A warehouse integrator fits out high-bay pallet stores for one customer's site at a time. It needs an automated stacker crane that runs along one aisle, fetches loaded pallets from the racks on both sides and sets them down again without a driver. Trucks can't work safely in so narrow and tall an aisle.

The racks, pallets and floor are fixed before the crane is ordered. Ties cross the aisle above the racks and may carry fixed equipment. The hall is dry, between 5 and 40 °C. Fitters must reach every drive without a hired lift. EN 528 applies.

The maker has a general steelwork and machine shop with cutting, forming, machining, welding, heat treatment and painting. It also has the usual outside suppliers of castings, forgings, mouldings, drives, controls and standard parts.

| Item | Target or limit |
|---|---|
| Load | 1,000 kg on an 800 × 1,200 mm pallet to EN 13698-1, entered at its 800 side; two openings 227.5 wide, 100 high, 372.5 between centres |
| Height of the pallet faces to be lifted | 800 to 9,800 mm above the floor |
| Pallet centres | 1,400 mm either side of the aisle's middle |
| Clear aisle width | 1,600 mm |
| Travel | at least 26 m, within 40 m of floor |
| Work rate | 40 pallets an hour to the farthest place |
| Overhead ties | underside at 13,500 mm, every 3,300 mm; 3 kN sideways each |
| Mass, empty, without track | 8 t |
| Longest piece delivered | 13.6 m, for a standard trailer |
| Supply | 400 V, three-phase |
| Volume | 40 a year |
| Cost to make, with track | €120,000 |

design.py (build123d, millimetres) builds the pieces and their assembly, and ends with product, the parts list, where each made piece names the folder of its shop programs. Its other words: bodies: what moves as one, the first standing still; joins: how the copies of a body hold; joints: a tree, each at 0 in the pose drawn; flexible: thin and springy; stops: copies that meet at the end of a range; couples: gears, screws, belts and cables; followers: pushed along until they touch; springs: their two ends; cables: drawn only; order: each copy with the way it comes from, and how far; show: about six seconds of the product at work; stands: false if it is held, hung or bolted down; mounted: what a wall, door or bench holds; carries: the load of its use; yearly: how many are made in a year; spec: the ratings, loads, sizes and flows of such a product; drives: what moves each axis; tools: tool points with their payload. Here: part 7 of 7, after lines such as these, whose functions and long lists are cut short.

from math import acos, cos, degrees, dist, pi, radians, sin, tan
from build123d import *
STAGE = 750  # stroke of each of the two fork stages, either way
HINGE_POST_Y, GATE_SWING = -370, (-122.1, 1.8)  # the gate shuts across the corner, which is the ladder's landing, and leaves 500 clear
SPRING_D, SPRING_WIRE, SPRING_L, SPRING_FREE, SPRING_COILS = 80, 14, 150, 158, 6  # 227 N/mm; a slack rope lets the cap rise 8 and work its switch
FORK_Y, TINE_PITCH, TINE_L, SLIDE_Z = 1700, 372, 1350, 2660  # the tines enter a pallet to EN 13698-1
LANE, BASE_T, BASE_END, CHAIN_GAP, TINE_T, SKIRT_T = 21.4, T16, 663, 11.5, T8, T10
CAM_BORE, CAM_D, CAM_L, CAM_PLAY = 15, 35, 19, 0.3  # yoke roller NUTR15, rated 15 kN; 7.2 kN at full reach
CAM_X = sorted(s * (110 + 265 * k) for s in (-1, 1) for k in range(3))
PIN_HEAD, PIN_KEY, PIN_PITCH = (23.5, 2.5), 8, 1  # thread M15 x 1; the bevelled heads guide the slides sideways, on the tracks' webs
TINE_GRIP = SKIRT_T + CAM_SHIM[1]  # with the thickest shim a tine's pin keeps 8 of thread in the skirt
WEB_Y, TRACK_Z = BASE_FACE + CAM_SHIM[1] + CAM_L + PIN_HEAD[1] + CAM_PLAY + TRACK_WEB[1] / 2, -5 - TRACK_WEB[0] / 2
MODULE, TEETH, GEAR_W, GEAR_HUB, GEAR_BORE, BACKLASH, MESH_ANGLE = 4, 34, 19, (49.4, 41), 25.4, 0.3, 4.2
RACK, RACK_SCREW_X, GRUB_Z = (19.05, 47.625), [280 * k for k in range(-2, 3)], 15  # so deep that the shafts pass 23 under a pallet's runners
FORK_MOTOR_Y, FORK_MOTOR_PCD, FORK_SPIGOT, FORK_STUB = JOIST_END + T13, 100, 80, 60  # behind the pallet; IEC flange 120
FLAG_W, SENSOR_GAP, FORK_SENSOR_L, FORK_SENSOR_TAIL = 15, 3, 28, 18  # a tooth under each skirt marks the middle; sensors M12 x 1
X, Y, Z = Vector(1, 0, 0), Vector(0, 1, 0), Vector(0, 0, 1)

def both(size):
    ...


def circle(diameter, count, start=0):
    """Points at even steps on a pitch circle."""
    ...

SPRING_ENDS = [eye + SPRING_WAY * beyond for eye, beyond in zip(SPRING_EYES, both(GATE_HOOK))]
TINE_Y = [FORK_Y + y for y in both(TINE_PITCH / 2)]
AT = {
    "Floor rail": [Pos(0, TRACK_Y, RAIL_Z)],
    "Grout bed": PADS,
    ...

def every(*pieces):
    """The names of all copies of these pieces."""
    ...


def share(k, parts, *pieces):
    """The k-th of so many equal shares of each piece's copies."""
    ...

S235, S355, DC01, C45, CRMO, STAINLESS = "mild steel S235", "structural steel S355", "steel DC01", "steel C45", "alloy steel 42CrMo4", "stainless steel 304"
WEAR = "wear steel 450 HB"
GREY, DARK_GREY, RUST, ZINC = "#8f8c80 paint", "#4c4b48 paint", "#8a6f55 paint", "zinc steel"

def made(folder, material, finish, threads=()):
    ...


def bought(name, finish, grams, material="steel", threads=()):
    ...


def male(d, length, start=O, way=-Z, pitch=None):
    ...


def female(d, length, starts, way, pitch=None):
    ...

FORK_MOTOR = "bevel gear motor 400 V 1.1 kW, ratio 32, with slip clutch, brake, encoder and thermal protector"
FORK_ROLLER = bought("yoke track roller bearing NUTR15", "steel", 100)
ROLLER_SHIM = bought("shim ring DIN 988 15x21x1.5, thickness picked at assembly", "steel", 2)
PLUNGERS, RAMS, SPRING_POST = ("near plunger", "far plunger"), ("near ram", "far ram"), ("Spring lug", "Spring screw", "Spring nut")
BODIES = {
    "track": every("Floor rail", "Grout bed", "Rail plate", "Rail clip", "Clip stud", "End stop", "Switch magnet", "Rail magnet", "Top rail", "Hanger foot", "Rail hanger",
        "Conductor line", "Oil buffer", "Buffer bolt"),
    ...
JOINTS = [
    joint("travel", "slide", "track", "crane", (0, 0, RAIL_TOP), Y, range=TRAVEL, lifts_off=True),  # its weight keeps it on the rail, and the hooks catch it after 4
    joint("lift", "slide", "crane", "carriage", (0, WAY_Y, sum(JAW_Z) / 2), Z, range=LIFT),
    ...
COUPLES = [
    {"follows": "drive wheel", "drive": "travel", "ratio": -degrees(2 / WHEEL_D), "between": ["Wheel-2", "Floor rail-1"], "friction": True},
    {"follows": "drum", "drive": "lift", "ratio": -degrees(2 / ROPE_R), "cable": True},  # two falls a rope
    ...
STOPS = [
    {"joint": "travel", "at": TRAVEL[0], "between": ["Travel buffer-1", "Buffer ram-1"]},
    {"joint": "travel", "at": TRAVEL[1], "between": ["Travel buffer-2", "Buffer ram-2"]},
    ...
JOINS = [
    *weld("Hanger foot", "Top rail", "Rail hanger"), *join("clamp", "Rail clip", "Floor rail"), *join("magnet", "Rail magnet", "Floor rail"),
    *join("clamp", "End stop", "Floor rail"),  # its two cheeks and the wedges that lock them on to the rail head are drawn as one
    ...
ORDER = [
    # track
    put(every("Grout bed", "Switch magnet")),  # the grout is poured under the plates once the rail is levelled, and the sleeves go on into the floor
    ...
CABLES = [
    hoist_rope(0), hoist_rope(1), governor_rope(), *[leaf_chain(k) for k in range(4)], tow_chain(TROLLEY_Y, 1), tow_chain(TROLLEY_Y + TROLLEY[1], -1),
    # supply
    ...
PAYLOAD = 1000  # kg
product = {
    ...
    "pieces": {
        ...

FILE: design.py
        "Fork base": made("fork_base", S355, ZINC, female(CAM_BORE, BASE_T, [(x, 0, TRACK_Z) for x in CAM_X], Y, PIN_PITCH)),
        "Base spacer": made("base_spacer", S235, ZINC),
        "Chain tensioner": bought("anchor screw M8 for leaf chain AL322", ZINC, 30, threads=[male(8, 48, (30, 0, 0), -X)]),
        "Tensioner nut": {"bought": "ISO4032 M8"},
        "Tensioner lock nut": {"bought": "ISO4035 M8"},
        "Base pin": made("base_pin", CRMO, "blackened steel", [male(CAM_BORE, BASE_T, (0, 0, -CAM_L), pitch=PIN_PITCH)]),
        "Base roller": FORK_ROLLER,
        "Base shim": ROLLER_SHIM,
        "Stop screw": {"bought": "ISO4762 M10x12"},
        "Sensor shelf": made("sensor_shelf", S235, ZINC),
        "Fork sensor": bought("inductive safety sensor 24 V 0.5 W, two channels, M12, flush, range 4", "stainless steel", 35, threads=[male(12, FORK_SENSOR_TAIL, pitch=1)]),
        "Fork gear": made("fork_gear", C45, "steel"),
        "Gear key": bought("parallel key 1/4 x 1/4 x 1 1/4 inch", "steel", 10),
        "Gear screw": {"bought": "ISO4026 M6x10"},
        "Pinion shaft": made("pinion_shaft", C45, "steel"),
        "Fork shaft": made("fork_shaft", C45, "steel"),
        "Fork coupling": bought("toothed shaft coupling, bores 1 inch with keyways, 400 N m", "blackened steel", 1250, threads=female(6, 12, [(0, GEAR_HUB[0] / 2, z) for z in both(2 * GRUB_Z)], -Y)),
        "Oval unit": bought("flange bearing unit UCFL205-16", "#2b4a7a paint", 480, "cast iron"),
        "Oval unit inner": bought("flange bearing unit UCFL205-16", "steel", 130),
        "Oval unit bolt": {"bought": "ISO4017 M14x30"},
        "Fork motor": bought(FORK_MOTOR, "#24272a paint", 27000, "cast iron", female(8, 16, [(x, 0, z) for x, z in circle(FORK_MOTOR_PCD, 4, 45)], Y)),
        "Fork motor shaft": bought(FORK_MOTOR, "steel", 700),
        "Fork motor bolt": {"bought": "ISO4017 M8x25"},
        "Slide track": made("slide_track", WEAR, DARK_GREY),
        "Track web": made("track_web", S355, DARK_GREY),
        "Slide web": made("slide_web", S355, DARK_GREY),
        "Rack": made("rack", C45, "steel"),
        "Rack screw": {"bought": "ISO4762 M6x16"},
        "Chain pulley": bought("flanged needle roller for leaf chain, 48 x 11, stud M10", "steel", 150, threads=[male(10, 16)]),
        "Stop dog": made("stop_dog", S235, DARK_GREY),
        "Tine plate": made("tine_plate", S355, ZINC),
        "Tine skirt": made("tine_skirt", S355, ZINC, female(CAM_BORE, SKIRT_T, [(x, 0, TRACK_Z) for x in CAM_X], Y, PIN_PITCH)),
        "Tine pin": made("tine_pin", CRMO, "blackened steel", [male(CAM_BORE, TINE_GRIP, (0, 0, -CAM_L), pitch=PIN_PITCH)]),
        "Tine roller": FORK_ROLLER,
        "Tine shim": ROLLER_SHIM,
        "Chain cleat": made("chain_cleat", S355, ZINC),
        "Cleat pin": bought("coiled spring pin ISO 8750 3.5 x 24", "steel", 1, "spring steel"),
        "Cleat screw": {"bought": "ISO10642 M6x16"},
    },
    "bodies": BODIES,
    "joins": JOINS,
    "joints": JOINTS,
    "couples": COUPLES,
    "stops": STOPS,
    "followers": [{"joint": body, "between": share(k, 2, "Switch plunger", "Spring cap"), "toward": -1} for k, body in enumerate(PLUNGERS)],
    "springs": [{"copy": name, "from": ["crane", list(at.position)], "to": [body, list(at.position + Z * SPRING_L)]}
                for name, at, body in zip(every("Anchor spring"), AT["Anchor spring"], ("near anchor", "far anchor"))]
    + [{"copy": "Gate spring-1", "from": ["crane", list(SPRING_ENDS[0])], "to": ["gate", list(SPRING_ENDS[1])]}],
    "drives": [
        {"joint": "travel", "by": ["Travel motor-1", "Travel motor output-1"], "rated": 4780, "peak": 8600, "speed": 3000, "brake": True},  # 98 N m x 8 at the wheel; ramps of 0.3 m/s2 keep its grip
        {"joint": "lift", "by": ["Hoist motor-1", "Hoist motor output-1"], "rated": 21500, "peak": 38500, "speed": 667, "brake": True},  # 98 N m x 17.2 at the drums, two falls; the inverter trips on overload
        {"joint": "fork", "by": ["Fork motor-1", "Fork motor shaft-1"], "rated": 3300, "peak": 5000, "speed": 250, "brake": True},  # 7.5 N m x 32; the top slides run twice as fast
    ],
    "tools": [{"on": f"Tine plate-{k + 1}", "at": [0, y, SLIDE_Z + CHAIN_GAP + TINE_T], "payload_kg": PAYLOAD / 2} for k, y in enumerate(TINE_Y)],
    "carries": [{"on": every("Tine plate"), "newtons": 9.81 * PAYLOAD}],
    "cables": CABLES,
    "order": ORDER,
    "show": [
        {"move": {"gate": GATE_SWING[0]}, "seconds": 0.3},
        {"move": {"travel": -6000, "lift": 5500}, "seconds": 1.6}, {"move": {"fork": STAGE}, "seconds": 0.8}, {"move": {"lift": 5620}, "seconds": 0.3}, {"move": {"fork": 0}, "seconds": 0.8},
        {"move": {"travel": 0, "lift": -1800}, "seconds": 1.6}, {"move": {"fork": -STAGE}, "seconds": 0.8}, {"move": {"lift": -1920}, "seconds": 0.3}, {"move": {"fork": 0}, "seconds": 0.8},
        {"move": {"lift": 0}, "seconds": 0.5},
    ],
    "stands": False,
    "mounted": every("Grout bed", "Switch magnet", "Rail hanger", "Conductor line"),
    "spec": {"grams": 10400000, "volts": 400},  # an estimate: 7 t of crane and 3.4 t of track
}
